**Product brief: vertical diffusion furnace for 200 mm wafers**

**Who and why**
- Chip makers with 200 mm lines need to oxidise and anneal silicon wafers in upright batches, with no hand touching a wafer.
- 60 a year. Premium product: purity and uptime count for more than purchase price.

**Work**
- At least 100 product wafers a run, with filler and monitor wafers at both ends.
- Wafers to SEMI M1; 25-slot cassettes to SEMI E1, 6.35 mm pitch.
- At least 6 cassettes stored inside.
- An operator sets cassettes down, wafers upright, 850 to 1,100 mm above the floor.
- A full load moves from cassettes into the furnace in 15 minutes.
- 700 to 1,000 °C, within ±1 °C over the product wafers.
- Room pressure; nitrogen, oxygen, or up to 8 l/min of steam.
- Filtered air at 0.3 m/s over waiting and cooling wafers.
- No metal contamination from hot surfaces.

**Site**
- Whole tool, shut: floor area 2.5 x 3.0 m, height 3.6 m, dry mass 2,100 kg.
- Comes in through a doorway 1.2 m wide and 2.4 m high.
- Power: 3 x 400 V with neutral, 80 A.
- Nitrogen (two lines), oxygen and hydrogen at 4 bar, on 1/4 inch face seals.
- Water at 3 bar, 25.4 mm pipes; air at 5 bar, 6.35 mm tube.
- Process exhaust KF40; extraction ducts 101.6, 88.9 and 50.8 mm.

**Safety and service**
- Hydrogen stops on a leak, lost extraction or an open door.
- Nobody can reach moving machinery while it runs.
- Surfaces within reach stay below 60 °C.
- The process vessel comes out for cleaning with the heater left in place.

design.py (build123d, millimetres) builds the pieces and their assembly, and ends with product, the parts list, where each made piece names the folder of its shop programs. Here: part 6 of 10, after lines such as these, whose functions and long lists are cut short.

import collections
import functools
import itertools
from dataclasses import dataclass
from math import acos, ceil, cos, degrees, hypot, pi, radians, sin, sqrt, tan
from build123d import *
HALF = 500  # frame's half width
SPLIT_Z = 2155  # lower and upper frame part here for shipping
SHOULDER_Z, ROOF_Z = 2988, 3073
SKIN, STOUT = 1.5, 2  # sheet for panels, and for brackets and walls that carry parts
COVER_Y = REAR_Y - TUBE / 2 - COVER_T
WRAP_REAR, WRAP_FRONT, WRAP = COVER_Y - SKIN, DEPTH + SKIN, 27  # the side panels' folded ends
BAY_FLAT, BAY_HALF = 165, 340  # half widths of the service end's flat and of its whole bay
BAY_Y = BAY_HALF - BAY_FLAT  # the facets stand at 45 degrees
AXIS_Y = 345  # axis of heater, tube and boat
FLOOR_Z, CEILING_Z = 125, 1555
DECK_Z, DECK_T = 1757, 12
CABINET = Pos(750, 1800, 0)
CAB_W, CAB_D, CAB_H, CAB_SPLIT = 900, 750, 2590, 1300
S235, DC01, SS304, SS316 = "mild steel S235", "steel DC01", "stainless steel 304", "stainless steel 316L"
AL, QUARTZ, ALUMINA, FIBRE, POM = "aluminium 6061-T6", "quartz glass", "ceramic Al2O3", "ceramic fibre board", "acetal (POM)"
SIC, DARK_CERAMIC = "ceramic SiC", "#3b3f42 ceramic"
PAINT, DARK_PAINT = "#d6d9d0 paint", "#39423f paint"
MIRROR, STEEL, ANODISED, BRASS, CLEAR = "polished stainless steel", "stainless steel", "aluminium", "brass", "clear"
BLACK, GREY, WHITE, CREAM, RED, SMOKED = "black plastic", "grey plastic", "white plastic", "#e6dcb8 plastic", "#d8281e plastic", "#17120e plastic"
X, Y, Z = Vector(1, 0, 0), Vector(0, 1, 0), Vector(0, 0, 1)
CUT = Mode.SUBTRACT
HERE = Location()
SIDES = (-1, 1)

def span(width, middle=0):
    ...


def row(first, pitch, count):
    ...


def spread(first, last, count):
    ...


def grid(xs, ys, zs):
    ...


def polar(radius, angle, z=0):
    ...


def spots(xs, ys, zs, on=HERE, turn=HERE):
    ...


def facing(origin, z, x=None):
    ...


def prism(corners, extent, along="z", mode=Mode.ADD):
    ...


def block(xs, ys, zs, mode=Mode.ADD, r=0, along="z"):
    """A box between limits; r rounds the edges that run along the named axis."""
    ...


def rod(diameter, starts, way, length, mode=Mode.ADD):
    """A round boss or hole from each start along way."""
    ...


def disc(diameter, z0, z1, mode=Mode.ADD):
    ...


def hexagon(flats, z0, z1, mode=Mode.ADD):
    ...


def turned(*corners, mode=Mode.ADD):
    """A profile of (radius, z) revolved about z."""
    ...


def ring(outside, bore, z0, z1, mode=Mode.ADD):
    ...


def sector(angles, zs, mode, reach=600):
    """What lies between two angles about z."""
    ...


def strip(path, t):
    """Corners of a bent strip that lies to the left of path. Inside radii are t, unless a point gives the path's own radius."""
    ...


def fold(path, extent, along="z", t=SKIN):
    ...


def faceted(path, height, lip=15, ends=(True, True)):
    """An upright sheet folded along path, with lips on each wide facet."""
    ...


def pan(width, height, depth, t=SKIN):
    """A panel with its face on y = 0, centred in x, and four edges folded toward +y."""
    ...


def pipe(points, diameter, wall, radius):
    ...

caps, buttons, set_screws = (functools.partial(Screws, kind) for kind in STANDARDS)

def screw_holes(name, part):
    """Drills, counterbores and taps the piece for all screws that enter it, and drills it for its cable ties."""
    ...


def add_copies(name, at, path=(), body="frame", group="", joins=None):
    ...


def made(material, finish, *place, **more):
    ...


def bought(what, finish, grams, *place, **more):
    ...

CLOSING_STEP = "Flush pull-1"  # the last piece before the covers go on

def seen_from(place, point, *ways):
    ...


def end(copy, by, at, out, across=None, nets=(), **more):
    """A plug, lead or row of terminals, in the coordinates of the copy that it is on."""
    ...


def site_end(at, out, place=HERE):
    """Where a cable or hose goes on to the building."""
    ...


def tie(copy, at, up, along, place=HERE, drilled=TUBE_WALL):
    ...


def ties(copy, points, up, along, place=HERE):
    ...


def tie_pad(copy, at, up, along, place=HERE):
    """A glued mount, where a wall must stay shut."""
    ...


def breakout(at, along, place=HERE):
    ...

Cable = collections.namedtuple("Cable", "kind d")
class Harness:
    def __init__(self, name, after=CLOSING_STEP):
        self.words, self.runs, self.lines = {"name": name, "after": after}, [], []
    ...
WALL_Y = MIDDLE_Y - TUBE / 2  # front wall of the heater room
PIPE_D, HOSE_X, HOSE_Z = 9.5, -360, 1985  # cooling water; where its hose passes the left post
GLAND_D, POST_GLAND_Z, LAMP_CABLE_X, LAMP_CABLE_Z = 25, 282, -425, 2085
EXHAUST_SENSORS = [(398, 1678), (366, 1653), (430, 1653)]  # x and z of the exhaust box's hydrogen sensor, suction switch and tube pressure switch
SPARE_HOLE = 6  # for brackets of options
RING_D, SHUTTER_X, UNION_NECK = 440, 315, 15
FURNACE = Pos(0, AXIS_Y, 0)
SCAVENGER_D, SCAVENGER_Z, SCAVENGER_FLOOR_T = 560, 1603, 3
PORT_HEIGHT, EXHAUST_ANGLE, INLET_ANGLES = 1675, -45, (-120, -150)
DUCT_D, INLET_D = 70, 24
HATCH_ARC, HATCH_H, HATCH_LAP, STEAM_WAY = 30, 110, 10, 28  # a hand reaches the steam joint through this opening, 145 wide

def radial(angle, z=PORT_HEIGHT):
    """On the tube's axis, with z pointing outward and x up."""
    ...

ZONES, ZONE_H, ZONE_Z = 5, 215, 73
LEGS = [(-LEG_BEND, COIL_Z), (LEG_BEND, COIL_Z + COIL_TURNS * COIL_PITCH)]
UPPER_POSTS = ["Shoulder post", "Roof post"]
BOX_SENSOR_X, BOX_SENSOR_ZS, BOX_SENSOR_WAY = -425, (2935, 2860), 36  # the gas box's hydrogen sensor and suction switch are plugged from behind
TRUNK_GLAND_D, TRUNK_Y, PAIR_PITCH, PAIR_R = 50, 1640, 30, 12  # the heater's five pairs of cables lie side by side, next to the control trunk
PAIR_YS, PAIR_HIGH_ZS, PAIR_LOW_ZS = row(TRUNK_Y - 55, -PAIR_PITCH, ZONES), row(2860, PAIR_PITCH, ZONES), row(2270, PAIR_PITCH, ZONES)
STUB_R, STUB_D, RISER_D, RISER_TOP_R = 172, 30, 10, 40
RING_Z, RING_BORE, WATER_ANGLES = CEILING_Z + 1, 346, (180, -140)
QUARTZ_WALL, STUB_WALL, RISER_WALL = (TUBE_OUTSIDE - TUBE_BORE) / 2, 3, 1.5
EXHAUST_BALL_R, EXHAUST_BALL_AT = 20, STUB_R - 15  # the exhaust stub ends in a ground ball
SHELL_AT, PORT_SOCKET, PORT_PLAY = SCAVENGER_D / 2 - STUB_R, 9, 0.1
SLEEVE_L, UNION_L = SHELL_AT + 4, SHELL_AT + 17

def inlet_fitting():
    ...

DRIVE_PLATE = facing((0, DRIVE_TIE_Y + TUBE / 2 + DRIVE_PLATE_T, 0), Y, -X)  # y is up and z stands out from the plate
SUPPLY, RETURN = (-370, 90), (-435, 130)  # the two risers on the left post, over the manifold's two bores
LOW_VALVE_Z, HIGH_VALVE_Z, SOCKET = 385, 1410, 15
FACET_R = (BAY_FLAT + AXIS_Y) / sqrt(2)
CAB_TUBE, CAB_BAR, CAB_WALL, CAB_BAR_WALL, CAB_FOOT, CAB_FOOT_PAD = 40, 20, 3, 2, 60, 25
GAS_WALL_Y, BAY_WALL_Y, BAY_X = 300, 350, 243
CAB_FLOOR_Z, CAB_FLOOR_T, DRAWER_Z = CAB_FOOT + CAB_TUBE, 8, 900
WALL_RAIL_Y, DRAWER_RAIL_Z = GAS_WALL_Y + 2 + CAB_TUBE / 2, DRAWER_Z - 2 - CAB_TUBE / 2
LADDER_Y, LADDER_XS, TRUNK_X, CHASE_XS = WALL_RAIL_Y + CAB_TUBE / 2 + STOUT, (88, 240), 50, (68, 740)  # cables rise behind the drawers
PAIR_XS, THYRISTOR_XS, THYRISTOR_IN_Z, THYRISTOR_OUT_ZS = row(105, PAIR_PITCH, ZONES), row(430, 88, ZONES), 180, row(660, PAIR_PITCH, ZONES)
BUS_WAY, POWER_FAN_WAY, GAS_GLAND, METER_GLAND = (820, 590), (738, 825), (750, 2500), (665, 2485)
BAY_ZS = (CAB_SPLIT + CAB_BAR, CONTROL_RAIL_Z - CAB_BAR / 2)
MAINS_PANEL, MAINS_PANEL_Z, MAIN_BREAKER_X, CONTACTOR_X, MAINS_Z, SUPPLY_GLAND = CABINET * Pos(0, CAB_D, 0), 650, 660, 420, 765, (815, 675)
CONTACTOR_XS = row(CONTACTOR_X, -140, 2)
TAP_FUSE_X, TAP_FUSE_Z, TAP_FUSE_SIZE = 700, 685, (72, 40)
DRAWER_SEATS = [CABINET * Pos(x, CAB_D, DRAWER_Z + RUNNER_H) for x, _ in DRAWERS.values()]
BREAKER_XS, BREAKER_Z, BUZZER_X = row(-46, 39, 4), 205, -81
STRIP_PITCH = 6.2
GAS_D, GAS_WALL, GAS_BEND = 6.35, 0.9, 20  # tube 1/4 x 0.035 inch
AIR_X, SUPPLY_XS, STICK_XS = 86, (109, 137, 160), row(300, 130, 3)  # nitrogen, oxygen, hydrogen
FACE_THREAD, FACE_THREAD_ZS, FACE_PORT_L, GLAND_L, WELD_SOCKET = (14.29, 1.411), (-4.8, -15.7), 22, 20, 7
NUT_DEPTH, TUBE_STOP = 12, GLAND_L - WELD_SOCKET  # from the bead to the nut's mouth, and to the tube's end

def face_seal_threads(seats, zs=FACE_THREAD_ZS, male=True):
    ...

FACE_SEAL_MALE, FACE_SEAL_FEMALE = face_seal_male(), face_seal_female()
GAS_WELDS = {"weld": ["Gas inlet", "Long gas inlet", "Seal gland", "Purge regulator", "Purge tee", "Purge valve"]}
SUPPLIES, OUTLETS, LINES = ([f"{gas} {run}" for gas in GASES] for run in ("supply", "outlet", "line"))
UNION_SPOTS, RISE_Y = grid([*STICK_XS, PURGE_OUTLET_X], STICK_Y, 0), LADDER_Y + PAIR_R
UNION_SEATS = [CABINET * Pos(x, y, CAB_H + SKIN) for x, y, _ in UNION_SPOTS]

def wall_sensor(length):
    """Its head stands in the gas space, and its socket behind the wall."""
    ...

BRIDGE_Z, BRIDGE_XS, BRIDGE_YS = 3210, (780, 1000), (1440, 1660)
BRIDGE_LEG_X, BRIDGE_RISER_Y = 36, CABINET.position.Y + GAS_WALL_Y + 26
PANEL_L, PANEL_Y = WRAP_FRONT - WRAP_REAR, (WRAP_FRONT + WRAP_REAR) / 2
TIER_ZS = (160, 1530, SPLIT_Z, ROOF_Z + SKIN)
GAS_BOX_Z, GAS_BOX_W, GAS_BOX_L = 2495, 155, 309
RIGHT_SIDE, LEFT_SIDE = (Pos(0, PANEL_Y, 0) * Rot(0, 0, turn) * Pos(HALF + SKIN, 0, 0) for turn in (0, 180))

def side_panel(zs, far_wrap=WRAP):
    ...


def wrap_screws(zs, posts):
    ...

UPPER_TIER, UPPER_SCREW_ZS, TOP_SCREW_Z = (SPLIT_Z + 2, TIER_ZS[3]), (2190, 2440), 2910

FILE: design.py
@made(DC01, PAINT, RIGHT_SIDE, X * 60, screws=wrap_screws((*UPPER_SCREW_ZS, TOP_SCREW_Z), UPPER_POSTS))
def make_right_upper_panel():
    with BuildPart() as part:
        side_panel(UPPER_TIER)
        block((-WRAP, 0), (-PANEL_L, WALL_Y - PANEL_Y), (SHOULDER_Z, TIER_ZS[3]), CUT)
        screw_holes("Right upper panel", part)
    return part.part


@made(DC01, PAINT, LEFT_SIDE, X * 180, screws=[*wrap_screws(UPPER_SCREW_ZS, UPPER_POSTS), wrap_screws(TOP_SCREW_Z, UPPER_POSTS)[0]])
def make_left_upper_panel():
    """Its rear wrap widens to seat the gas box."""
    with BuildPart() as part:
        side_panel(UPPER_TIER, GAS_BOX_W)
        block((-GAS_BOX_W, 0), (PANEL_Y - WALL_Y, PANEL_L), (SHOULDER_Z, TIER_ZS[3]), CUT)
        block((-GAS_BOX_W, -WRAP), (0, PANEL_L), (SPLIT_Z, GAS_BOX_Z), CUT)
        rod(BOX_SENSOR_WAY, grid(-BOX_SENSOR_X - HALF - SKIN, PANEL_L / 2, BOX_SENSOR_ZS), -Y, SKIN, CUT)
        screw_holes("Left upper panel", part)
    return part.part


# ---- Right post: exhaust box, duct and flow meters ----

EXHAUST_ZS, EXHAUST_X, EXHAUST_Y = (1530, 1735), 262, -65
DUCT_X, DUCT_Y, DUCT_Z, SIGHT_XS, SIGHT_ZS = 356, 62, 580, (396, 450), (677, 1459)
OUTWARD = radial(EXHAUST_ANGLE)
TRAP_R, TRAP_D, TRAP_FOOT, EXHAUST_PIPE_D = 490, 70, EXHAUST_ZS[0] + SKIN - PORT_HEIGHT, 40
TRAP_X, TRAP_Y = TRAP_R / sqrt(2), AXIS_Y - TRAP_R / sqrt(2)
COLLAR_AT, COLLAR_D, OUTLET_DROP = (HALF, 135, 1640), 101.6, 60
DRAIN_WAY, DRAIN_DROP, DRAIN_L, DRAIN_OUT = (425, 130), 95, 50, Vector(polar(1, EXHAUST_ANGLE + 90))
TAPPING_DROP = 25
EXHAUST_PLAN = [(223, 55), (EXHAUST_X, 16), (EXHAUST_X, EXHAUST_Y), (HALF, EXHAUST_Y), (HALF, WRAP_REAR - 4)]


@made(SS304, MIRROR, OUTWARD * Pos(0, 0, FACET_R), Z * 20, group="scavenger duct")
def make_scavenger_duct():
    with BuildPart() as part:
        ring(DUCT_D, DUCT_D - 3, SCAVENGER_D / 2 - 8 - round(FACET_R), 8)
    return part.part


@made(
    SS304, MIRROR, OUTWARD * Pos(0, 0, FACET_R), Z * 20, group="scavenger duct",
    joins={"weld": "Scavenger duct"},
    screws=buttons(3, 8, grid(span(92), 0, 2), -Z, "Band"),
)
def make_duct_flange():
    with BuildPart() as part:
        block(span(106), span(80), (0, 2), r=20)
        disc(DUCT_D + 0.2, 0, 2, CUT)
        screw_holes("Duct flange", part)
    return part.part


BELLOWS_AT, CUFF_L, TRAP_SOCKET = 405, 15, 25
EXHAUST_CUP_R, EXHAUST_CUP_Z, EXHAUST_L = EXHAUST_BALL_R + STUB_WALL, 5, BELLOWS_AT - EXHAUST_BALL_AT


@made(QUARTZ, CLEAR, OUTWARD * Pos(0, 0, EXHAUST_BALL_AT), Z * 240)
def make_exhaust_pipe():
    """Its ground cup swivels on the stub's ball. The scavenger's air runs along it and keeps the far end's wall under 150 C"""
    with BuildPart() as part:
        Sphere(EXHAUST_CUP_R)
        disc(STUB_D, 0, EXHAUST_L)
        disc(2 * EXHAUST_CUP_R + 2, -EXHAUST_CUP_R - 1, EXHAUST_CUP_Z, CUT)
        Sphere(EXHAUST_BALL_R, mode=CUT)
        disc(STUB_D - 2 * STUB_WALL, 0, EXHAUST_L, CUT)
    return part.part


@bought(
    "PTFE bellows, cuff 30 with band clip, spigot 40, stainless coil in its folds, 3 N/mm, 83 free, 60 shut", WHITE, 70, OUTWARD * Pos(0, 0, BELLOWS_AT),
    Z * 40, joins={"clamp": "Exhaust pipe"}, material="PTFE",
)
def make_exhaust_bellows():
    """Fitted 8 short, it holds the cup on the ball with 24 N and takes up growth and the trap's offset"""
    length = TRAP_R - TRAP_SOCKET - BELLOWS_AT
    with BuildPart() as part:
        ring(EXHAUST_PIPE_D, STUB_D - 2 * STUB_WALL, -CUFF_L, length)
        disc(STUB_D, -CUFF_L, 0, CUT)
        for z in row(4, 7, 6):
            turned((17, z), (25, z, 1.5), (25, z + 4, 1.5), (17, z + 4))
            disc(48, z + 1, z + 3, CUT)
        disc(EXHAUST_PIPE_D - 2, 3, 44, CUT)
    return part.part


EXHAUST_SENSOR_SEATS, IN_POST_COVER = [facing((x, COVER_Y, z), -Y, X) for x, z in EXHAUST_SENSORS], {"clamp": "Right post cover"}
add_copies("Hydrogen sensor", EXHAUST_SENSOR_SEATS[0], Z * 60, joins=IN_POST_COVER)


@bought(
    "window pressure switch 24 V, set between -1000 and -20 Pa, PTFE diaphragm, M25 with seal and clamp nut", GREY, 90, EXHAUST_SENSOR_SEATS[1:], Z * 60,
    joins=IN_POST_COVER,
)
def make_suction_switch():
    """The first opens when the exhaust fails or a cover is off. The second feels the tube's pressure ahead of the trap's outlet: a shut exhaust
    or a flooded trap stops the hydrogen long before the cap lifts."""
    with BuildPart() as part:
        wall_sensor(35)
        disc(2.5, 25, 35, CUT)
    return part.part


@made(
    SS304, MIRROR, Pos(0, 0, EXHAUST_ZS[0]), Z * 20, group="exhaust box",
    screws=buttons(4, 10, grid((370, 430), COVER_Y - SKIN, 22), Y, "Right post cover"),
)
def make_exhaust_floor():
    with BuildPart() as part:
        prism([*EXHAUST_PLAN, (BAY_HALF + 5, WRAP_REAR - 4), (BAY_HALF + 5, BAY_Y + 2)], (0, SKIN))
        fold([(BAY_Y, 0), (COVER_Y, 0), (COVER_Y, 36)], (BAY_HALF + 12, HALF - WRAP - 4), "x")
        rod(60, (*DRAIN_WAY, 0), Z, SKIN, CUT)
        screw_holes("Exhaust floor", part)
    return part.part


@made(SS304, MIRROR, Pos(0, 0, EXHAUST_ZS[0] + SKIN), Z * 60, group="exhaust box", joins={"weld": "Exhaust floor"})
def make_exhaust_box():
    base = EXHAUST_ZS[0] + SKIN
    with BuildPart() as part:
        faceted(EXHAUST_PLAN, EXHAUST_ZS[1] - base - SKIN, 18, (False, True))
        rod(COLLAR_D - 3, (*COLLAR_AT[:2], COLLAR_AT[2] - base), -X, SKIN, CUT)
        rod(80, (HALF, round(TRAP_Y), PORT_HEIGHT - OUTLET_DROP - base), -X, SKIN, CUT)
        screw_holes("Exhaust box", part)
    return part.part


@made(SS304, MIRROR, facing(COLLAR_AT, X), Z * 20, group="exhaust box", joins={"weld": "Exhaust box"})
def make_exhaust_collar():
    """Takes the fab's 100 duct"""
    with BuildPart() as part:
        ring(COLLAR_D, COLLAR_D - 3, 0, 30)
    return part.part


@made(SS304, MIRROR, Pos(0, 0, DUCT_Z), Z * -20, group="exhaust box", joins={"weld": "Exhaust floor"})
def make_drain_duct():
    with BuildPart() as part:
        fold([(DUCT_X, WRAP_REAR - 4), (DUCT_X, DUCT_Y), (HALF, DUCT_Y), (HALF, WRAP_REAR - 4)], (SKIN, EXHAUST_ZS[0] - DUCT_Z))
        block(SIGHT_XS, span(10, DUCT_Y), [z - DUCT_Z for z in SIGHT_ZS], CUT, r=3, along="y")
    return part.part


@made(SS304, MIRROR, Pos(0, 0, DUCT_Z), Z * -20, group="exhaust box", joins={"weld": "Drain duct"})
def make_drain_floor():
    with BuildPart() as part:
        block((DUCT_X, HALF), (DUCT_Y, WRAP_REAR - 4), (0, SKIN), r=3)
        rod(8, (*DRAIN_WAY, 0), Z, SKIN, CUT)
    return part.part


@made("acrylic", SMOKED, Pos(0, DUCT_Y + SKIN, 0), Y * 200, group="exhaust box", joins={"glue": "Drain duct"})
def make_sight_glass():
    with BuildPart() as part:
        block((SIGHT_XS[0] - 12, SIGHT_XS[1] + 12), (0, 3), (SIGHT_ZS[0] - 12, SIGHT_ZS[1] + 12), r=4, along="y")
    return part.part


@bought(
    "condensate trap on a foot, PTFE-lined, 40 socket with O-ring and clamp nut in, KF40 out, drain 10, tapping 4", STEEL, 1100,
    Pos(TRAP_X, TRAP_Y, PORT_HEIGHT), [Vector(polar(14, EXHAUST_ANGLE)), Z * 150, Y * 25, Z * 100],
    joins={"clamp": "Exhaust bellows"}, screws=buttons(3, 8, grid(span(44), -46, TRAP_FOOT + 3), -Z, "Exhaust floor"),
)
def make_condensate_trap():
    inward = -Vector(polar(1, EXHAUST_ANGLE))
    with BuildPart() as part:
        disc(TRAP_D, -105, 32)
        rod(12, (0, 0, -DRAIN_DROP), DRAIN_OUT, DRAIN_L)
        block(span(56), (-52, -16), (TRAP_FOOT, TRAP_FOOT + 3))
        block(span(56), (-19, -16), (TRAP_FOOT, -105))
        with BuildSketch(Plane.XY.offset(-OUTLET_DROP)):  # KF40 flange
            Polygon((0, 0), (72.5, 0), (72.5, 20.6), (75, 20.6), (75, 27.5), (72, 27.5), (70.5, 22), (0, 22), align=None)
        revolve(axis=Axis((0, 0, -OUTLET_DROP), X))
        disc(44, -99, 25, CUT)
        rod(7, (0, 0, -DRAIN_DROP), DRAIN_OUT, DRAIN_L, CUT)
        rod(38, (0, 0, -OUTLET_DROP), X, 75, CUT)
        rod(STUB_D - 6, (0, 0, 0), inward, TRAP_D, CUT)
        rod(EXHAUST_PIPE_D, tuple(inward * TRAP_SOCKET), inward, TRAP_D, CUT)
        rod(2.5, (0, 0, -TAPPING_DROP), DRAIN_OUT, TRAP_D, CUT)
        screw_holes("Condensate trap", part)
    return part.part


@made(
    SS304, MIRROR, Pos(0, 0, EXHAUST_ZS[1]), Y * -300,
    screws=buttons(3, 8, [(310, EXHAUST_Y + 11, 0), (450, EXHAUST_Y + 11, 0), (HALF - 11, 150, 0)], -Z, "Exhaust box"),
)
def make_exhaust_lid():
    with BuildPart() as part:
        prism([*EXHAUST_PLAN, (BAY_HALF + 5, WRAP_REAR - 4), (BAY_HALF + 5, BAY_Y + 2)], (-SKIN, 0))
        screw_holes("Exhaust lid", part)
    return part.part


FLOW_METER_X, FLOW_METER_Z = 418, 1884
FLOW_METER_XS, FLOW_PORT_ZS = span(44, FLOW_METER_X - 6), span(92)


@made(
    SS304, "#3a3830 steel", Pos(FLOW_METER_X, COVER_Y, FLOW_METER_Z), Y * -40, screws=buttons(4, 10, grid(-6, -2, span(130)), Y, "Right post cover")
)
def make_meter_plate():
    with BuildPart() as part:
        block(span(106), (-2, 0), span(156), r=3, along="y")
        rod(20, [(x - FLOW_METER_X, 0, z) for x in FLOW_METER_XS for z in FLOW_PORT_ZS], -Y, 2, CUT)
        screw_holes("Meter plate", part)
    return part.part


@bought(
    "water flow meter 1 to 10 l/min with needle valve", CLEAR, 130, spots(FLOW_METER_XS, COVER_Y - 2, FLOW_METER_Z), Y * -40,
    screws=caps(3, 12, grid(0, -6, span(136)), Y, "Right post cover", "Meter plate"),
)
def make_flow_meter():
    with BuildPart() as part:
        block(span(26), (-6, 0), span(146))
        block(span(26), (-26, -6), span(122))
        rod(9, (0, -16, FLOW_PORT_ZS[0] - 5), Z, 102, CUT)
        rod(6, grid(0, 0, FLOW_PORT_ZS), -Y, 16, CUT)
        rod(16, (0, -26, -46), -Y, 12)
        with Locations(*grid(0, -26, spread(-28, 44, 10))):
            Box(12, 0.6, 0.6, mode=CUT)
        screw_holes("Flow meter", part)
    return part.part


# ---- Left post: gas box and steam burner ----

GAS_BOX_H = SHOULDER_Z - GAS_BOX_Z
BURNER_X, BURNER_Y, BURNER_Z = -400, WRAP_REAR - GAS_BOX_L / 2, 2060
BURNER_CASE_X, BURNER_CASE_L, BURNER_CASE_W = -456, 212, 108
GAS_BOX = Pos(-HALF - SKIN, BURNER_Y, GAS_BOX_Z) * Rot(0, 0, -90)
BURNER_CASE = Pos(BURNER_CASE_X, BURNER_Y, BURNER_Z) * Rot(0, 0, -90)
BURNER, BURNER_H, CHAMBER_D = Pos(BURNER_X, BURNER_Y, BURNER_Z), GAS_BOX_Z - BURNER_Z, 70
LANES, LANES_W = spread(-22.5, 22.5, 4), 64  # nitrogen, oxygen, hydrogen, purge
LINE_Z, LINE_TURN_Y, INJECTOR_Z, NECK_Z = ROOF_Z + SKIN + GAS_D / 2, 1310, 398, 380
PORT_SPOTS = list(zip(LANES, spread(54, -54, 4)))  # 39 apart, for the spanner
INJECTOR, INJECTOR_PORTS = BURNER * Pos(0, 0, INJECTOR_Z), [Pos(*spot, FACE_PORT_L) for spot in PORT_SPOTS]
BOX_COLLAR_AT, BOX_COLLAR_D = (-100, 40, GAS_BOX_H), 50.8
LAMP_Z, LAMP_H, JACKET_PORTS = 240, 110, grid(HOSE_X - BURNER_X, (-70, -44), 0)
NEEDLE_DEPTH, NEEDLE_L, NEEDLE_Z = 22, 50, 95
NEEDLE_AT = (GAS_BOX_L / 2 + SKIN - NEEDLE_DEPTH, BURNER_X + LANES[3] + HALF + SKIN, NEEDLE_Z)
NEEDLE = (GAS_BOX * Pos(NEEDLE_AT)).position
NEEDLE_SEAT, NEEDLE_PORT, NUT_WAY = facing(NEEDLE, -Y, X), facing((0, NEEDLE_L / 2 + FACE_PORT_L, 0), Y, X), 24


@made(
    DC01, PAINT, GAS_BOX, Z * 20, group="gas box",
    screws=[
        buttons(4, 10, grid(SKIN - GAS_BOX_L / 2, y, (60, GAS_BOX_H - 60)), -X, into, ["Left upper panel", "Upper left cover"])
        for y, into in ((36, "Shoulder post"), (110, "Upper left cover"))
    ],
)
def make_gas_box():
    with BuildPart() as part:
        pan(GAS_BOX_L, GAS_BOX_H, GAS_BOX_W - SKIN)
        block(span(6, GAS_BOX_L / 2), (44, 136), (30, GAS_BOX_H - 30), CUT, r=8, along="x")
        ways = [(-y, BURNER_X + x + HALF + SKIN, 0) for x, y in PORT_SPOTS]
        rod(28, ways, Z, SKIN, CUT)
        rod(NUT_WAY, ways[: len(STICK_XS)], Z, GAS_BOX_H, CUT)
        rod(BOX_COLLAR_D - 3, BOX_COLLAR_AT, -Z, SKIN, CUT)
        rod(GLAND_D, [(-GAS_BOX_L / 2, BOX_SENSOR_X + HALF + SKIN, z - GAS_BOX_Z) for z in BOX_SENSOR_ZS], X, SKIN, CUT)
        rod(NUT_WAY, NEEDLE_AT, Z, GAS_BOX_H, CUT)
        rod(SPARE_HOLE, grid(span(72), 0, span(84, 2665 - GAS_BOX_Z)), Y, SKIN, CUT)
        screw_holes("Gas box", part)
    return part.part


@made(DC01, PAINT, GAS_BOX * Pos(0, GAS_BOX_W - SKIN, 0), Y * 20, group="gas box", joins={"weld": "Gas box"})
def make_gas_box_wall():
    with BuildPart() as part:
        block(span(GAS_BOX_L), (0, SKIN), (0, GAS_BOX_H), r=3, along="y")
    return part.part


@made(S235, PAINT, GAS_BOX * Pos(BOX_COLLAR_AT), Z * 20, group="gas box", joins={"weld": "Gas box"})
def make_gas_box_collar():
    """Takes the fab's 50 duct, which draws air in at the burner case's foot and up past every joint of the torch"""
    with BuildPart() as part:
        ring(BOX_COLLAR_D, BOX_COLLAR_D - 3, 0, 35)
    return part.part


BOX_SENSOR_SEATS = [facing((BOX_SENSOR_X, WRAP_REAR - SKIN, z), -Y, X) for z in BOX_SENSOR_ZS]
add_copies("Hydrogen sensor", BOX_SENSOR_SEATS[0], Z * 350, joins={"clamp": "Gas box"})
add_copies("Suction switch", BOX_SENSOR_SEATS[1], Z * 350, joins={"clamp": "Gas box"})

NOZZLE_D, NOZZLE_Z, BEAD_D, BEAD_H = 8, LAMP_Z + 15 - INJECTOR_Z, 10, 2
IGNITER_D, IGNITER_ZS, IGNITER_ANGLE, IGNITER_PROBE_D = 14.5, (-20, 14), 22, 3
IGNITER_PROBE_AT, IGNITER_PROBE_L = polar(5.8, IGNITER_ANGLE), 140


@bought(
    "torch injector, 316L, four face seal 1/4 male ports, quartz nozzle with type R thermocouple, 20 quick coupling with two FFKM O-rings and clamp nut",
    STEEL, 765, INJECTOR, Z * 130, group="burner", joins={"clamp": "Burner chamber"}, threads=face_seal_threads(INJECTOR_PORTS), material=SS316,
    screws=buttons(4, 10, grid(BURNER_CASE_X - BURNER_X, span(24), -9), X, "Injector", "Burner case"),
)
def make_injector():
    """Hydrogen keeps to the nozzle as far as the lamp; the other gases flow round it. Its lug leads the lines' forces into the case."""
    seat, nozzle = NECK_Z - INJECTOR_Z, NOZZLE_Z
    first, _, hydrogen, last = (Vector(spot) for spot in PORT_SPOTS)
    way = (last - first).normalized()
    with BuildPart() as part:
        with Locations(facing((0, 0, seat / 2), Z, way)):
            Box((last - first).length + 20, 20, -seat)
        block((BURNER_CASE_X + SKIN - BURNER_X, 0), span(36), (-14, -4))
        disc(34, seat - 12, 0)
        hexagon(36, seat - 24, seat - 12)
        disc(20, seat - 24, seat, CUT)
        disc(16, seat, seat + 8, CUT)
        rod(5, first - Z * 13 - way * 3, way, (last - first).length + 6, CUT)
        rod(4, [(*spot, 0) for spot in (*PORT_SPOTS[:2], PORT_SPOTS[3])], -Z, 13, CUT)
        disc(NOZZLE_D, nozzle, seat + 8)
        disc(BEAD_D, nozzle, nozzle + BEAD_H)
        rod(IGNITER_PROBE_D, IGNITER_PROBE_AT, -Z, IGNITER_PROBE_L)  # the thermocouple's tip lies in the igniter's slot
        rod(8, IGNITER_PROBE_AT, Z, 9)
        rod(4, hydrogen, -Z, 5, CUT)
        rod(5, Z * -5 - way * 3, way, hydrogen.length + 6, CUT)
        disc(4, nozzle, -5, CUT)
        add([port * FACE_SEAL_MALE for port in INJECTOR_PORTS])
        screw_holes("Injector", part)
    return part.part


@made(
    SIC, DARK_CERAMIC, INJECTOR * Pos(0, 0, NOZZLE_Z + BEAD_H) * Rot(0, 0, IGNITER_ANGLE), [Z * 25, X * -30], group="burner", joins={"rests": "Injector"}
)
def make_igniter():
    """Hangs on the nozzle's bead in the lamp's focus, where 150 W hold it at 850 C."""
    with BuildPart() as part:
        ring(IGNITER_D, NOZZLE_D + 0.3, *IGNITER_ZS)
        disc(BEAD_D + 0.4, IGNITER_ZS[0], 0, CUT)
        block((0, IGNITER_D), span(NOZZLE_D + 0.3), IGNITER_ZS, CUT)
    return part.part


CHAMBER_WALL, OUTLET_END = 2, 20  # the outlet's joint lies inside the exhausted case
CHAMBER_SHAPE = [(RISER_D / 2, OUTLET_END), (RISER_D / 2, 50, 6), (CHAMBER_D / 2, 80, 12), (CHAMBER_D / 2, 310, 12), (10, 340, 6), (10, NECK_Z)]


@made(QUARTZ, CLEAR, BURNER, Z * -160, group="burner")
def make_burner_chamber():
    """Hydrogen burns in oxygen here"""
    with BuildPart() as part:
        turned(*strip(CHAMBER_SHAPE, CHAMBER_WALL))
    return part.part


@bought(
    "clamp-on lamp heater with water jacket and flame sensor, 230 V 800 W", ANODISED, 900, BURNER * Pos(0, 0, LAMP_Z), Z * -300, group="burner",
    joins={"clamp": "Burner chamber"},
    screws=buttons(4, 10, grid(BURNER_CASE_X - BURNER_X, 0, span(80)), X, "Lamp heater", "Burner case"),
)
def make_lamp_heater():
    with BuildPart() as part:
        block((BURNER_CASE_X + SKIN - BURNER_X, 50), (-80, 45), span(LAMP_H), r=6)
        disc(CHAMBER_D, *span(LAMP_H), CUT)
        rod(PIPE_D, [(x, y, -LAMP_H / 2) for x, y, _ in JACKET_PORTS], Z, 12, CUT)
        rod(7, JACKET_PORTS, -Z, LAMP_H, CUT)
        rod(8, JACKET_PORTS[0], Y, 26, CUT)
        screw_holes("Lamp heater", part)
    return part.part


# Ground ball joints at the burner's outlet and the tube's riser; z leaves the stub at its end
BALL_JOINTS = [BURNER * facing((0, 0, OUTLET_END), -Z, -X), radial(INLET_ANGLES[1]) * Pos(0, 0, STUB_R)]
BALL_R, BALL_Z, BALL_BACK, CUP_ZS, JOINT_BORE = 12, -11, -10, (-2, 8), RISER_D + 0.2


@made(QUARTZ, CLEAR, BALL_JOINTS, Z * 20, group=["burner", "tube"], joins={"weld": ["Burner chamber", "Gas riser"]})
def make_joint_ball():
    with BuildPart() as part:
        ring(2 * BALL_R + 2, JOINT_BORE, BALL_BACK, 0)
        with Locations((0, 0, BALL_Z)):
            Sphere(BALL_R, mode=Mode.INTERSECT)
    return part.part


@made(
    SS304, MIRROR, BURNER_CASE, Y * -130, group="burner",
    screws=buttons(3, 8, grid(span(170), (25, 85), BURNER_H + SKIN), -Z, "Burner case", "Gas box"),
)
def make_burner_case():
    with BuildPart() as part:
        pan(BURNER_CASE_L, BURNER_H, BURNER_CASE_W)
        for x, y in PORT_SPOTS:  # the case's air passes beside the glands
            block(span(24, -y), (BURNER_X + x - BURNER_CASE_X - 14, BURNER_CASE_W + 10), (BURNER_H - 5, BURNER_H), CUT, r=8)
        block(span(36), (BURNER_X - BURNER_CASE_X - 18, BURNER_CASE_W + 10), (0, 5), CUT, r=12)
        rod(12, [(-y, HOSE_X - BURNER_CASE_X, 0) for _, y, _ in JACKET_PORTS], Z, SKIN, CUT)
        rod(22, (0, LAMP_CABLE_X - BURNER_CASE_X, LAMP_CABLE_Z - BURNER_Z), -X, BURNER_CASE_L, CUT)
        with Locations(*grid((*span(160), *span(80)), 26, 0)):  # cooling air
            Box(10, 26, 4 * SKIN, mode=CUT)
        screw_holes("Burner case", part)
    return part.part


INJECTOR_PORT_Z, PORT_YS = BURNER_Z + INJECTOR_Z + FACE_PORT_L + TUBE_STOP, [BURNER_Y + y for _, y in PORT_SPOTS]
PURGE_LINK_PATH = [
    (NEEDLE.X, y, z) for y, z in ((NEEDLE.Y, NEEDLE.Z - NEEDLE_L / 2 + 8), (NEEDLE.Y, GAS_BOX_Z + 35), (PORT_YS[3], GAS_BOX_Z + 35), (PORT_YS[3], INJECTOR_PORT_Z))
]


@made(SS316, MIRROR, HERE, Z * 20, joins=GAS_WELDS, group="needle valve")
def make_purge_link():
    with BuildPart() as part:
        pipe(PURGE_LINK_PATH, GAS_D, GAS_WALL, GAS_BEND)
    return part.part

@bought(
    "purge needle valve with knob, 316L, face seal 1/4 male to 6.35 socket weld", "chrome", 200, NEEDLE_SEAT, Y * 20, group="needle valve",
    threads=face_seal_threads([NEEDLE_PORT]), material=SS316,
)
def make_purge_valve():
    with BuildPart() as part:
        block(span(18), span(NEEDLE_L), span(18), r=3, along="y")
        disc(12, 0, NEEDLE_DEPTH + 14)
        hexagon(19, NEEDLE_DEPTH - 4, NEEDLE_DEPTH + 5)
        disc(26, NEEDLE_DEPTH + 14, NEEDLE_DEPTH + 24)
        rod(3, (0, -NEEDLE_L / 2, 0), Y, NEEDLE_L, CUT)
        rod(GAS_D, (0, -NEEDLE_L / 2, 0), Y, 8, CUT)
        add(NEEDLE_PORT * FACE_SEAL_MALE)
    return part.part


add_copies("Seal gland", INJECTOR * INJECTOR_PORTS[3], Z * -20, group="needle valve")


@made(
    DC01, PAINT, GAS_BOX * Pos(GAS_BOX_L / 2, 0, 0), X * 30, screws=buttons(3, 8, grid(SKIN, (34, 145), spread(35, GAS_BOX_H - 25, 4)), -X, "Gas box")
)
def make_gas_box_cover():
    with BuildPart() as part:
        block((0, SKIN), (12, GAS_BOX_W), (4, GAS_BOX_H - 2), r=2, along="x")
        rod(27, (0, *NEEDLE_AT[1:]), X, SKIN, CUT)
        screw_holes("Gas box cover", part)
    return part.part


# ---- Gas lines over the roof, from the cabinet to the burner ----


def line_path(k):
    (x, y, _), lane_x, lane_y = (CABINET * Pos(UNION_SPOTS[k])).position, BURNER_X + LANES[k], LINE_TURN_Y - LANES[k]
    start_y, start_z = (PORT_YS[k], INJECTOR_PORT_Z) if k < len(STICK_XS) else (NEEDLE.Y, NEEDLE.Z + NEEDLE_PORT.position.Y + TUBE_STOP)
    plan = [(lane_x, start_y), (lane_x, lane_y), (x, lane_y), (x, y)]
    return [(*plan[0], start_z), *((*point, LINE_Z) for point in plan), (x, y, CAB_H + SKIN + 16)]


@made(SS316, MIRROR, HERE, Z * 20, joins=GAS_WELDS, group=LINES[0])
def make_nitrogen_line():
    with BuildPart() as part:
        pipe(line_path(0), GAS_D, GAS_WALL, GAS_BEND)
    return part.part


@made(SS316, MIRROR, HERE, Z * 20, joins=GAS_WELDS, group=LINES[1])
def make_oxygen_line():
    with BuildPart() as part:
        pipe(line_path(1), GAS_D, GAS_WALL, GAS_BEND)
    return part.part


@made(SS316, MIRROR, HERE, Z * 20, joins=GAS_WELDS, group=LINES[2])
def make_hydrogen_line():
    with BuildPart() as part:
        pipe(line_path(2), GAS_D, GAS_WALL, GAS_BEND)
    return part.part


@made(SS316, MIRROR, HERE, Z * 20, joins=GAS_WELDS, group=LINES[3])
def make_purge_line():
    with BuildPart() as part:
        pipe(line_path(3), GAS_D, GAS_WALL, GAS_BEND)
    return part.part


# With the face seal under the cabinet's roof and the one in the gas box undone, each line lifts off whole.
add_copies("Gas inlet", UNION_SEATS, Z * -20, group=LINES, joins={"clamp": "Cabinet roof"})
add_copies("Seal gland", [*(INJECTOR * port for port in INJECTOR_PORTS[:3]), NEEDLE_SEAT * NEEDLE_PORT], Z * -20, group=LINES)


@made(DC01, PAINT, Pos(BURNER_X, 0, SHOULDER_Z), X * -90, screws=buttons(3, 8, grid(-25, (-45, 60), SKIN), -Z, "Gas box"))
def make_line_plate():
    """Slides round the lines and shuts the holes that their nuts have passed."""
    with BuildPart() as part:
        block(span(84), (NEEDLE.Y - 17, PORT_YS[0] + 17), (0, SKIN), r=3)
        for x, y in zip(LANES, (*PORT_YS[:3], NEEDLE.Y)):
            block((x - 4, 60), span(8, y), (0, SKIN), CUT, r=3)
        screw_holes("Line plate", part)
    return part.part


@made(
    POM, WHITE, [Pos(BURNER_X, 880, ROOF_Z + SKIN), Pos(430, LINE_TURN_Y, ROOF_Z + SKIN) * Rot(0, 0, 90)], Z * 20,
    screws=caps(3, 12, grid(span(LANES_W + 14), 0, 10), -Z, "Roof"),
)
def make_line_saddle():
    """Holds the lines down on the roof; their three free legs beyond it take up a shift of the cabinet."""
    with BuildPart() as part:
        block(span(LANES_W + 26), span(16), (0, 10))
        for x in LANES:
            block(span(7, x), span(16), (0, GAS_D), CUT)
        screw_holes("Line saddle", part)
    return part.part


# ---- Steam pipe and water hoses ----


def from_axis(angle, z, *radii):
    return [tuple((radial(angle, z) * Pos(0, 0, radius)).position) for radius in radii]


def steam_path(top, radius):
    """From that far under the burner's outlet to that radius of the tube."""
    knee, foot = from_axis(INLET_ANGLES[1], PORT_HEIGHT, 368, radius)
    return [*grid(BURNER_X, BURNER_Y, (BURNER_Z + OUTLET_END - top, BURNER_Z - 70)), (*knee[:2], DECK_Z + 60), knee, foot]


STEAM_PATH, STEAM_BEND = steam_path(1, STUB_R + 1), 40


@made(QUARTZ, CLEAR, HERE, Z * 50, group="steam pipe")
def make_steam_pipe():
    """Steam leaves the torch at up to 500 C, and meets only quartz on its way to the tube."""
    with BuildPart() as part:
        pipe(STEAM_PATH, RISER_D, RISER_WALL, STEAM_BEND)
    return part.part


@made(QUARTZ, CLEAR, BALL_JOINTS, Z * -20, group="steam pipe", joins={"weld": "Steam pipe"})
def make_joint_cup():
    with BuildPart() as part:
        ring(2 * BALL_R, JOINT_BORE, *CUP_ZS)
        with Locations((0, 0, BALL_Z)):
            Sphere(BALL_R, mode=CUT)
    return part.part


@bought(
    "pinch clamp for a 24 ball joint, Inconel, with ceramic paper pads", STEEL, 20, BALL_JOINTS,
    [[X * -80, Y * -300], [X * -30, Z * 170]], joins={"clamp": ["Joint ball", "Joint cup"]},
)
def make_joint_clip():
    """A sprung horseshoe that draws the cup onto the ball."""
    foot, top = BALL_BACK, CUP_ZS[1]
    with BuildPart() as part:
        disc(2 * BALL_R + 4, foot - 2, top + 2)
        for width, zs in ((2 * BALL_R, (foot, top)), (RISER_D + 2, (foot - 2, top + 2))):
            disc(width, *zs, CUT)
            block((0, 2 * BALL_R), span(width), zs, CUT)
    return part.part


@made(SS304, MIRROR, BURNER_CASE, X * 240, screws=caps(3, 12, grid(BURNER_CASE_L / 2 + SKIN, 82, (62, 195)), -X, "Burner case"))
def make_burner_cover():
    front, side = BURNER_CASE_L / 2 + SKIN, BURNER_CASE_W + 2 * SKIN
    with BuildPart() as part:
        fold([(front, 52), (front, side), (-BURNER_CASE_L / 2 + 6, side)], (2, BURNER_H - 2))
        screw_holes("Burner cover", part)
    return part.part


HATCH_ANGLES = span(HATCH_ARC + HATCH_LAP, 180)


@made(
    SS304, MIRROR, FURNACE * Pos(0, 0, PORT_HEIGHT) * Rot(0, 0, INLET_ANGLES[1] - 180), [X * -40, Y * -120],
    screws=[
        buttons(3, 8, [polar(SCAVENGER_D / 2 + SKIN, angle, z)], -Vector(polar(1, angle)), "Scavenger shell")
        for angle, z in zip(span(HATCH_ARC + HATCH_LAP / 2, 180), (-30, 30))
    ],
)
def make_scavenger_hatch():
    """Slides off the steam pipe sideways"""
    with BuildPart() as part:
        ring(SCAVENGER_D + 2 * SKIN, SCAVENGER_D, *span(HATCH_H + HATCH_LAP))
        sector(HATCH_ANGLES, span(HATCH_H + HATCH_LAP), Mode.INTERSECT)
        sector((HATCH_ANGLES[0] - 1, 183), span(STEAM_WAY), CUT)
        screw_holes("Scavenger hatch", part)
    return part.part


@bought("silica aerogel lagging tape 25 x 2, wound in four layers", "#b8b4a8 plastic", 50, HERE, Y * -300, joins={"glue": "Steam pipe"}, material="fabric")
def make_steam_lagging():
    """Keeps the steam dry, and its own skin at about 80 C."""
    with BuildPart() as part:
        pipe(steam_path(14, SCAVENGER_D / 2 + 5), RISER_D + 16, 8, STEAM_BEND)
    return part.part


add_copies("Port sleeve", radial(INLET_ANGLES[0]) * Pos(0, 0, STUB_R + SLEEVE_L - PORT_SOCKET) * Rot(180, 0, 0), Z * -150)


@bought(
    "PFA blanking plug 19, with O-ring and clamp nut", BLACK, 30, radial(INLET_ANGLES[0]) * Pos(0, 0, STUB_R), Z * 150,
    joins={"crimp": "Port sleeve", "clamp": "Scavenger shell"},
)
def make_inlet_plug():
    with BuildPart() as part:
        inlet_fitting()
    return part.part


def hose(size, grams, ends):
    return bought(f"PFA hose {size}, cut to length", WHITE, grams, HERE, Y * -300, joins={"crimp": ends}, material="PFA", flexible=True)


FEED_PORT, DRAIN_PORT = [(HOSE_X, BURNER_Y + y, BURNER_Z + LAMP_Z - LAMP_H / 2 + 12) for _, y, _ in JACKET_PORTS]


@hose("9.5 x 7.5 x 950", 55, ["Supply valve", "Lamp heater"])
def make_burner_hose():
    slack = [(*SUPPLY, 1590), (-445, 20, 1745), (-275, 0, 1890), (*FEED_PORT[:2], BURNER_Z - 35)]
    with BuildPart() as part:
        pipe([(*SUPPLY, HIGH_VALVE_Z + SOCKET), *slack, FEED_PORT], PIPE_D, 1, 100)
    return part.part


@hose("9.5 x 7.5 x 950", 55, ["Lamp heater", "Return union"])
def make_ring_hose():
    with BuildPart() as part:
        pipe([DRAIN_PORT, (*DRAIN_PORT[:2], HOSE_Z), *grid(HOSE_X, AXIS_Y, (HOSE_Z, CEILING_Z + SOCKET))], PIPE_D, 1, 70)
    return part.part


@hose("9.5 x 7.5 x 380", 22, ["Ring fitting", "Return union"])
def make_return_hose():
    with BuildPart() as part:
        pipe(
            [*from_axis(WATER_ANGLES[1], RING_Z + 12, RING_D / 2 + 12, 320), (*RETURN, RING_Z + 14), (*RETURN, HIGH_VALVE_Z + SOCKET)], PIPE_D, 1, 40
        )
    return part.part



HEATER_WIRE, SUPPLY_WIRE, EARTH_WIRE = Cable("50 mm2 silicone", 11.6), Cable("35 mm2", 10.1), Cable("16 mm2", 7.3)
TAP_WIRE, MAINS_WIRE, PANEL_WIRE, FINE_WIRE = Cable("4 mm2 flex", 4.1), Cable("1.5 mm2 flex", 3), Cable("0.5 mm2 flex", 1.7), Cable("AWG22 PTFE flex", 1.3)
MAINS_CABLE, FEEDER, ACTUATOR_CABLE = Cable("3x1.5 screened cable", 7.7), Cable("7x1.5 screened cable", 10), Cable("8x0.5 screened robot cable", 8.5)
SERVO_CABLE = Cable("8x0.5 screened robot cable, hybrid: four power cores, and brake and 110 ohm data pairs, each twisted in a screen of its own", 9.4)
FAN_WIRE, SOCKET_CORD = Cable("1 mm2 flex", 2.6), Cable("3x1.5 cable", 7.5)
SWITCH_LEAD, SENSOR_CABLE, BUS_CABLE = Cable("3x0.14 screened cable", 4), Cable("4x0.34 screened cable", 5.3), Cable("Cat6", 5.5)
SIGNAL_CABLE, CONTROL_CABLE, SAFETY_LEAD = Cable("8x0.25 screened cable", 6.8), Cable("10x0.75 screened cable", 10), Cable("4x0.14 screened cable", 4.3)
TRUNK_CABLE, MIMIC_CABLE, FUSE_WIRE = Cable("18x0.34 screened cable", 9.8), Cable("14x0.25 screened cable", 7.5), Cable("10 mm2 flex", 6)
PROBE_CABLE, PROBE_TRUNK = Cable("4x0.22 screened compensating cable", 5), Cable("10x0.22 screened compensating cable", 7.2)
PILOT_HOSE, AIR_HOSE, WATER_HOSE = Cable("PU hose 4x2.5", 4), Cable("PU hose 6x4", 6), Cable("PU hose 10x7", 10)
SENSING_HOSE, CAP_HOSE, PERMIT_CABLE = Cable("PFA hose 4x2.5", 4), Cable("stainless-braided PTFE hose 9.5x6.5", PIPE_D), Cable("10x0.25 screened cable", 7.2)
SERVO_CORES, PROBE_KINDS = "U V W PE BRAKE+ BRAKE- DATA+ DATA-", ("ZONE", "LIMIT", "PROFILE")
REACH_NETS, VALVE_NETS, SOCKET_NETS = "+24V_SAFE 0V REACH_A REACH_B", "+24V 0V VALVE_LINK", "L1_115V N_115V PE"
IGNITER_NETS = "IGNITER+ IGNITER-"
ROBOT_BULKHEADS = ("Robot socket-1", "M12 8"), ("Robot union-1", "fitting")
DRESSED, TIED, SPIRAL = {"dressed": True}, {"cover": "ties"}, {"cover": "white spiral"}
SLEEVED, THIN_CONDUIT, CONDUIT = {"cover": "sleeve"}, {"cover": "conduit 12"}, {"cover": "conduit 17"}
FRONT_TIE_ZS, MIDDLE_TIE_ZS = row(1130, -190, 4), row(1275, -140, 7)
LABELLED = {"keyed": "label with the axis' name"}
FURNACE_MAINS, FURNACE_SIGNALS, FURNACE_PROBES, CABINET_SIGNALS, CABINET_PROBES = (f"Rail terminals-{k}" for k in range(1, 6))
PLATE_Y, WALL_BACK_Y, BAY_SIDE_X, ABOVE, BELOW = DRIVE_PLATE.position.Y, GAS_WALL_Y + STOUT, BAY_X + SKIN, 1, -1


def terminals(copy, side, middle=0, half=30, pitch=STRIP_PITCH):
    """Ways in the upper or lower row of a unit on a rail."""
    return end(copy, "ferrule", (middle, side * half, 18), Y * side, X, pitch=pitch)


def both_decks(copy, side, middle=0):
    return terminals(copy, side, middle, pitch=STRIP_PITCH / 2)


def channels(before, after):
    """The nets of a two-channel safety switch, between two links of its chain."""
    return " ".join(net if net == "+24V_LOOP" else f"{net}_{channel}" for channel in "AB" for net in (before, after))


def barrier(number, side, middle=0):
    return end(f"Barrier strip-{number}", "screw", (middle, side * 45, 14), Y * side, X, pitch=9.5)


def door_switch(number):
    return end(f"Door catch-{number}", "M8 4", (0, 18, 7), Y, keyed="label with the door's name")


def mains_terminals(copy, at, out, across):
    return end(copy, "spring", at, out, across, pitch=5)


def elements(kind, zones=range(ZONES)):
    return " ".join(f"{kind}{zone + 1}{pole}" for zone in zones for pole in "+-")


def single(name, cable, start, *stops, nets="", amps=0, after=CLOSING_STEP, **words):
    """One cable or hose, or one set of wires, from end to end."""
    harness = Harness(name, after)
    finish = harness.run(start, *stops, **words)
    (harness.wires if "mm2" in cable.kind else harness.cable)(cable, start, finish, nets, amps)


def wire_supply():
    loom, (x, y) = Harness("Supply"), SUPPLY_GLAND
    site = site_end((x, y, CAB_FOOT - 16), Z, CABINET)
    inside = loom.run(site, breakout((x, y, 240), Z, CABINET), **DRESSED, **SLEEVED)
    fork = loom.run(inside, breakout((x, y, 560), Z, CABINET), **DRESSED)
    breaker = end("Main breaker-1", "screw", (0, -75, 30), -Y, X, pitch=30)
    loom.run(fork, (x, y, 640), (x, 530, MAINS_Z + 30), (MAIN_BREAKER_X, 530, MAINS_Z + 30), breaker, place=CABINET, **DRESSED)
    loom.wires(SUPPLY_WIRE, site, breaker, "L1 L2 L3", 63)
    loom.wires(SUPPLY_WIRE, site, breaker, "N", 10)
    earth = loom.run(fork, (x, y, 600), (810, 740, 660), end("Earth stud-1", "ring M8", (0, 0, 6), -Y, Z), place=CABINET, **DRESSED)
    loom.wires(EARTH_WIRE, site, earth, "PE")
    single(
        "Wall bond", EARTH_WIRE, end("Earth stud-1", "ring M8", (0, 0, 8), Y, Z), (810, 738, 790), (830, 660, 790),
        tie_pad("Cabinet lower side-2", (CAB_W, 520, 790), -X, -Y, CABINET), (845, 380, 790), (835, 314, 790),
        end("Earth stud-6", "ring M8", (0, 0, 8), Y, Z), nets="PE", place=CABINET, **DRESSED,
    )
    single(
        "Transformer bond", EARTH_WIRE, end("Earth stud-6", "ring M8", (0, 0, 6), X, Z), (770, 312, 700), (770, 400, 620),
        end("Transformer-1", "screw", (250, -65, 512), -Y), nets="PE", place=CABINET, **DRESSED,
    )
    single(
        "Fuse feed", FUSE_WIRE, end("Main breaker-1", "screw", (-70, -38, -50), -Z, Y, pitch=12), end("Tap fuses-1", "screw", (-36, -38, -8), -X, Y, pitch=12),
        nets="L1 L2 L3 N", amps=7, after="@mains panel", **DRESSED,
    )
    single(
        "Contactor feed", SUPPLY_WIRE, end("Main breaker-1", "screw", (-15, -75, -30), -Y, X, pitch=30), (645, 580, 735), (530, 580, 735), (530, 580, 880),
        (CONTACTOR_X, 680, 880), end("Contactor-1", "screw", (0, 55, 70), Y, X, pitch=22), nets="L1 L2 L3", amps=58, after="@mains panel", place=CABINET,
        **DRESSED,
    )
    first, second = (end(f"Contactor-{k}", "screw", (0, -55, 70), -Y, X, pitch=22) for k in (1, 2))
    single(
        "Contactor link", SUPPLY_WIRE, first, *grid(CONTACTOR_XS, 680, 630), second, nets="L1_LINK L2_LINK L3_LINK", amps=58, after="@mains panel",
        place=CABINET, **DRESSED,
    )
    single(
        "Transformer feed", SUPPLY_WIRE, end("Contactor-2", "screw", (0, 42, 90), Z, X, pitch=22), *grid(CONTACTOR_XS[::-1], 525, MAINS_Z + 42),
        end("Transformer-1", "screw", (-100, 0, 535), Z, X, pitch=40), nets="L1_HEAT L2_HEAT L3_HEAT", amps=58, after="@mains panel", place=CABINET,
        **DRESSED,
    )


def wire_zone(k):
    x, out_z, lane, y, high, low = THYRISTOR_XS[k], THYRISTOR_OUT_ZS[k], PAIR_XS[k], PAIR_YS[k], PAIR_HIGH_ZS[k], PAIR_LOW_ZS[k]
    unit, drop_y, amps = f"Thyristor unit-{k + 1}", 1365 - k * PAIR_PITCH, 146
    single(
        f"Winding {k + 1}", HEATER_WIRE, end("Transformer-1", "screw", (x - 520, -75, THYRISTOR_IN_Z - CAB_FLOOR_Z - CAB_FLOOR_T), -Y, X, pitch=30),
        (x, 135, THYRISTOR_IN_Z), end(unit, "screw", (0, -113, 165), -Y, X, pitch=30), nets="AC1 AC2", amps=amps, after=unit, place=CABINET, **DRESSED,
    )
    loom, source = Harness(f"Zone {k + 1}"), end(unit, "screw", (0, 113, 165), Y, X, pitch=30)
    ladder = ties("Cable ladder-1", grid(lane, LADDER_Y, spread(950, 2460, 6)), Y, Z, CABINET)
    foot = ties("Cable ladder-1", grid((x - 75, 300)[: 1 + (k > 0)], LADDER_Y, out_z), Y, -X, CABINET)
    loom.run(source, (x, 135, out_z), (x, RISE_Y, out_z), *foot, (lane, RISE_Y, out_z), *ladder, place=CABINET, **DRESSED)
    (bridge_x, rise_y, _), riser_y, top = seen_from(CABINET, (lane, RISE_Y, 0))[0], BRIDGE_RISER_Y + PAIR_R, BRIDGE_Z + PAIR_R
    fork = loom.run(
        ladder[-1], (bridge_x, rise_y, 2660), (bridge_x, riser_y, 2800), tie("Cable bridge-1", (bridge_x, BRIDGE_RISER_Y, 2860), Y, Z),
        (bridge_x, riser_y, 2920), (bridge_x, rise_y, top), *ties("Cable bridge-1", grid(bridge_x, (2060, 1760), BRIDGE_Z), Z, -Y), (bridge_x, y, top),
        *ties("Cable bridge-1", grid((620, 120), y, BRIDGE_Z), Z, -X), (0, y, top), (0, y, high), (0, drop_y, high),
        *ties("Cable web-1", grid(-PAIR_R, drop_y, (2790, 2460)), X, -Z), (0, drop_y, low),
        *ties("Cable web-1", grid(-PAIR_R, (1120, 830), low), X, -Y), breakout((0, 767, low), -Y), **DRESSED,
    )
    for number, (side, (_, z)) in enumerate(zip((1, -1), LEGS), 2 * k + 1):
        lane_x, z = side * (170 - 20 * abs(k - 2)), round(DECK_Z + ZONE_Z + k * ZONE_H + z, 1)
        clamp = end(f"Terminal clamp-{number}", "ring M8", (22, 0, 18), X, Z)
        wall, tie_z, way = ("Upper heater wall-1", low + 150, Z) if z > low else ("Lower heater wall-1", low - 210, -Z)
        halfway = [tie(wall, (lane_x, WALL_Y - SKIN, tie_z), -Y, way)] * (abs(z - low) > 300)
        loom.run(fork, (side * 14, 715, low), (lane_x, 715, low), *halfway, (lane_x, 715, z), (side * 95, 672, z), clamp, **DRESSED)
        loom.wires(HEATER_WIRE, source, clamp, f"COIL{number}", amps)


def wire_cabinet_mains():
    loom, drawer = Harness("Cabinet mains"), DRAWER_SEATS[0]
    sockets, branches = barrier(1, 1), barrier(2, 1)
    relays = end("Relay block-1", "screw", (-27, 90, 14), -X, Y, pitch=5)
    high, low = ties("Control bay-1", grid(300, BAY_WALL_Y + SKIN, (1650, 1400)), Y, -Z, CABINET)
    for start in (sockets, branches, relays):
        loom.run(start, high, **THIN_CONDUIT)
    fork, anchor = ties("Bay shelf-1", [(480, 390, BAY_ZS[0]), (680, 590, BAY_ZS[0])], -Z, X, CABINET)
    loom.run(high, low, (300, 375, 1290), fork, anchor, place=CABINET, **CONDUIT)
    carried = tie("Breaker tray-1", (135 - SKIN, -275, 120), -X, -Z, drawer)
    loom.run(anchor, (825, 590, 1290), carried, place=CABINET, **CONDUIT)
    rail = loom.run(
        fork, (660, 375, 1300), tie_pad("Gas wall-1", (660, WALL_BACK_Y, 1080), Y, -Z, CABINET),
        tie("Cabinet rail-5", (660, LADDER_Y - STOUT, DRAWER_RAIL_Z), Y, -Z, CABINET), place=CABINET, cover="conduit 21",
    )
    taps = end("Tap fuses-1", "screw", (0, -38, -TAP_FUSE_SIZE[1] / 2), -Z, X, pitch=12)
    shelf = loom.run(
        rail, (660, 355, 820), (700, 430, 820), (770, 490, 885), tie_pad("Drawer shelf-1", (770, 570, DRAWER_Z - STOUT), -Z, Y, CABINET), place=CABINET,
        **DRESSED, **TIED,
    )
    loom.run(shelf, (770, 620, 885), (770, 620, 610), (700, 712, 610), taps, place=CABINET, **DRESSED, **TIED)
    lamp = end("Contactor-1", "screw", (37.5, -20, 55), X, Y, pitch=12)
    loom.run(rail, (640, 360, 820), (500, 450, 800), (500, 695, MAINS_Z - 20), lamp, place=CABINET, **SLEEVED)
    for k, (x, load, amps) in enumerate(zip(BREAKER_XS, ("L1_DRIVES", "L2_FANS", "L3_TORCH", "L2_CONTROL"), (7, 2, 3.5, 4)), 1):
        breaker = loom.run(
            carried, (124, -275, 50), (x, -170, 50), (x, -130, BREAKER_Z), end(f"Branch breaker-{k}", "ferrule", (0, -50, 0), -Y, Z, pitch=12), place=drawer,
        )
        source, feed = (lamp, "L3_LAMP") if load == "L3_TORCH" else (taps, f"{load[:2]}_FUSED")
        loom.wires(TAP_WIRE, source, breaker, feed, amps)
        loom.wires(MAINS_WIRE, breaker, sockets if load == "L2_CONTROL" else branches, load, amps)
    loom.wires(TAP_WIRE, taps, lamp, "L3_FUSED", 3.5)
    earth = loom.run(
        shelf, tie_pad("Main breaker-1", (MAIN_BREAKER_X + 90, 690, 780), X, -Z, CABINET), (755, 690, 670), (780, 744, 670),
        end("Earth stud-4", "ring M8", (0, 0, 6), -Y, Z), place=CABINET, **TIED,
    )
    for strip, amps in ((sockets, 4), (branches, 7)):
        loom.wires(TAP_WIRE, taps, strip, "N", amps)
    loom.wires(TAP_WIRE, earth, branches, "PE")
    loom.wires(MAINS_WIRE, branches, sockets, "PE")
    loom.wires(TAP_WIRE, earth, loom.run(carried, (124, -282, 30), end("Earth stud-5", "ring M8", (0, 0, 6), X, Z), place=drawer), "PE")
    buzzer = end("Buzzer-1", "screw", (0, 0, -28), -Z, X, pitch=8)
    loom.run(carried, (124, -275, 50), (BUZZER_X, -170, 50), (BUZZER_X, -110, BREAKER_Z), buzzer, place=drawer)
    loom.wires(PANEL_WIRE, relays, buzzer, "BUZZER 0V", 0.05)
    pad = loom.run(rail, (640, 360, 820), (500, 440, 840), tie_pad("Drawer shelf-1", (350, 480, DRAWER_Z - STOUT), -Z, Y, CABINET), place=CABINET, **SLEEVED)
    between = loom.run(pad, (350, 645, 890), breakout((350, 645, 830), -Z, CABINET), place=CABINET, **SLEEVED)
    coils = [loom.run(between, end(f"Contactor-{k}", "screw", (side * 37.5, 0, 105), X * side, Y, pitch=12)) for k, side in enumerate(SIDES, 1)]
    for coil, channel in zip(coils, "AB"):
        loom.wires(PANEL_WIRE, relays, coil, f"CONTACTOR_{channel} 0V MIRROR_{channel}", 0.4)
    loom.wires(PANEL_WIRE, *coils, "MIRROR", 0.05)
    x, z = POWER_FAN_WAY
    inside = loom.run(rail, (660, 400, z - 12), (x, 400, z), (x, 250, z), breakout((x, 150, z), -Y, CABINET), place=CABINET, **TIED)
    spare = barrier(2, -1, -33)
    loom.run(spare, (290, 660, 1880), (300, 400, 1800), high, place=CABINET, **THIN_CONDUIT)
    for k in range(1, 4):
        loom.wires(FAN_WIRE, spare, loom.run(inside, end(f"Power fan-{k}", "spade 2.8", (0, 0, 0), -Z, X, pitch=8)), "L2_FANS N", 0.1)
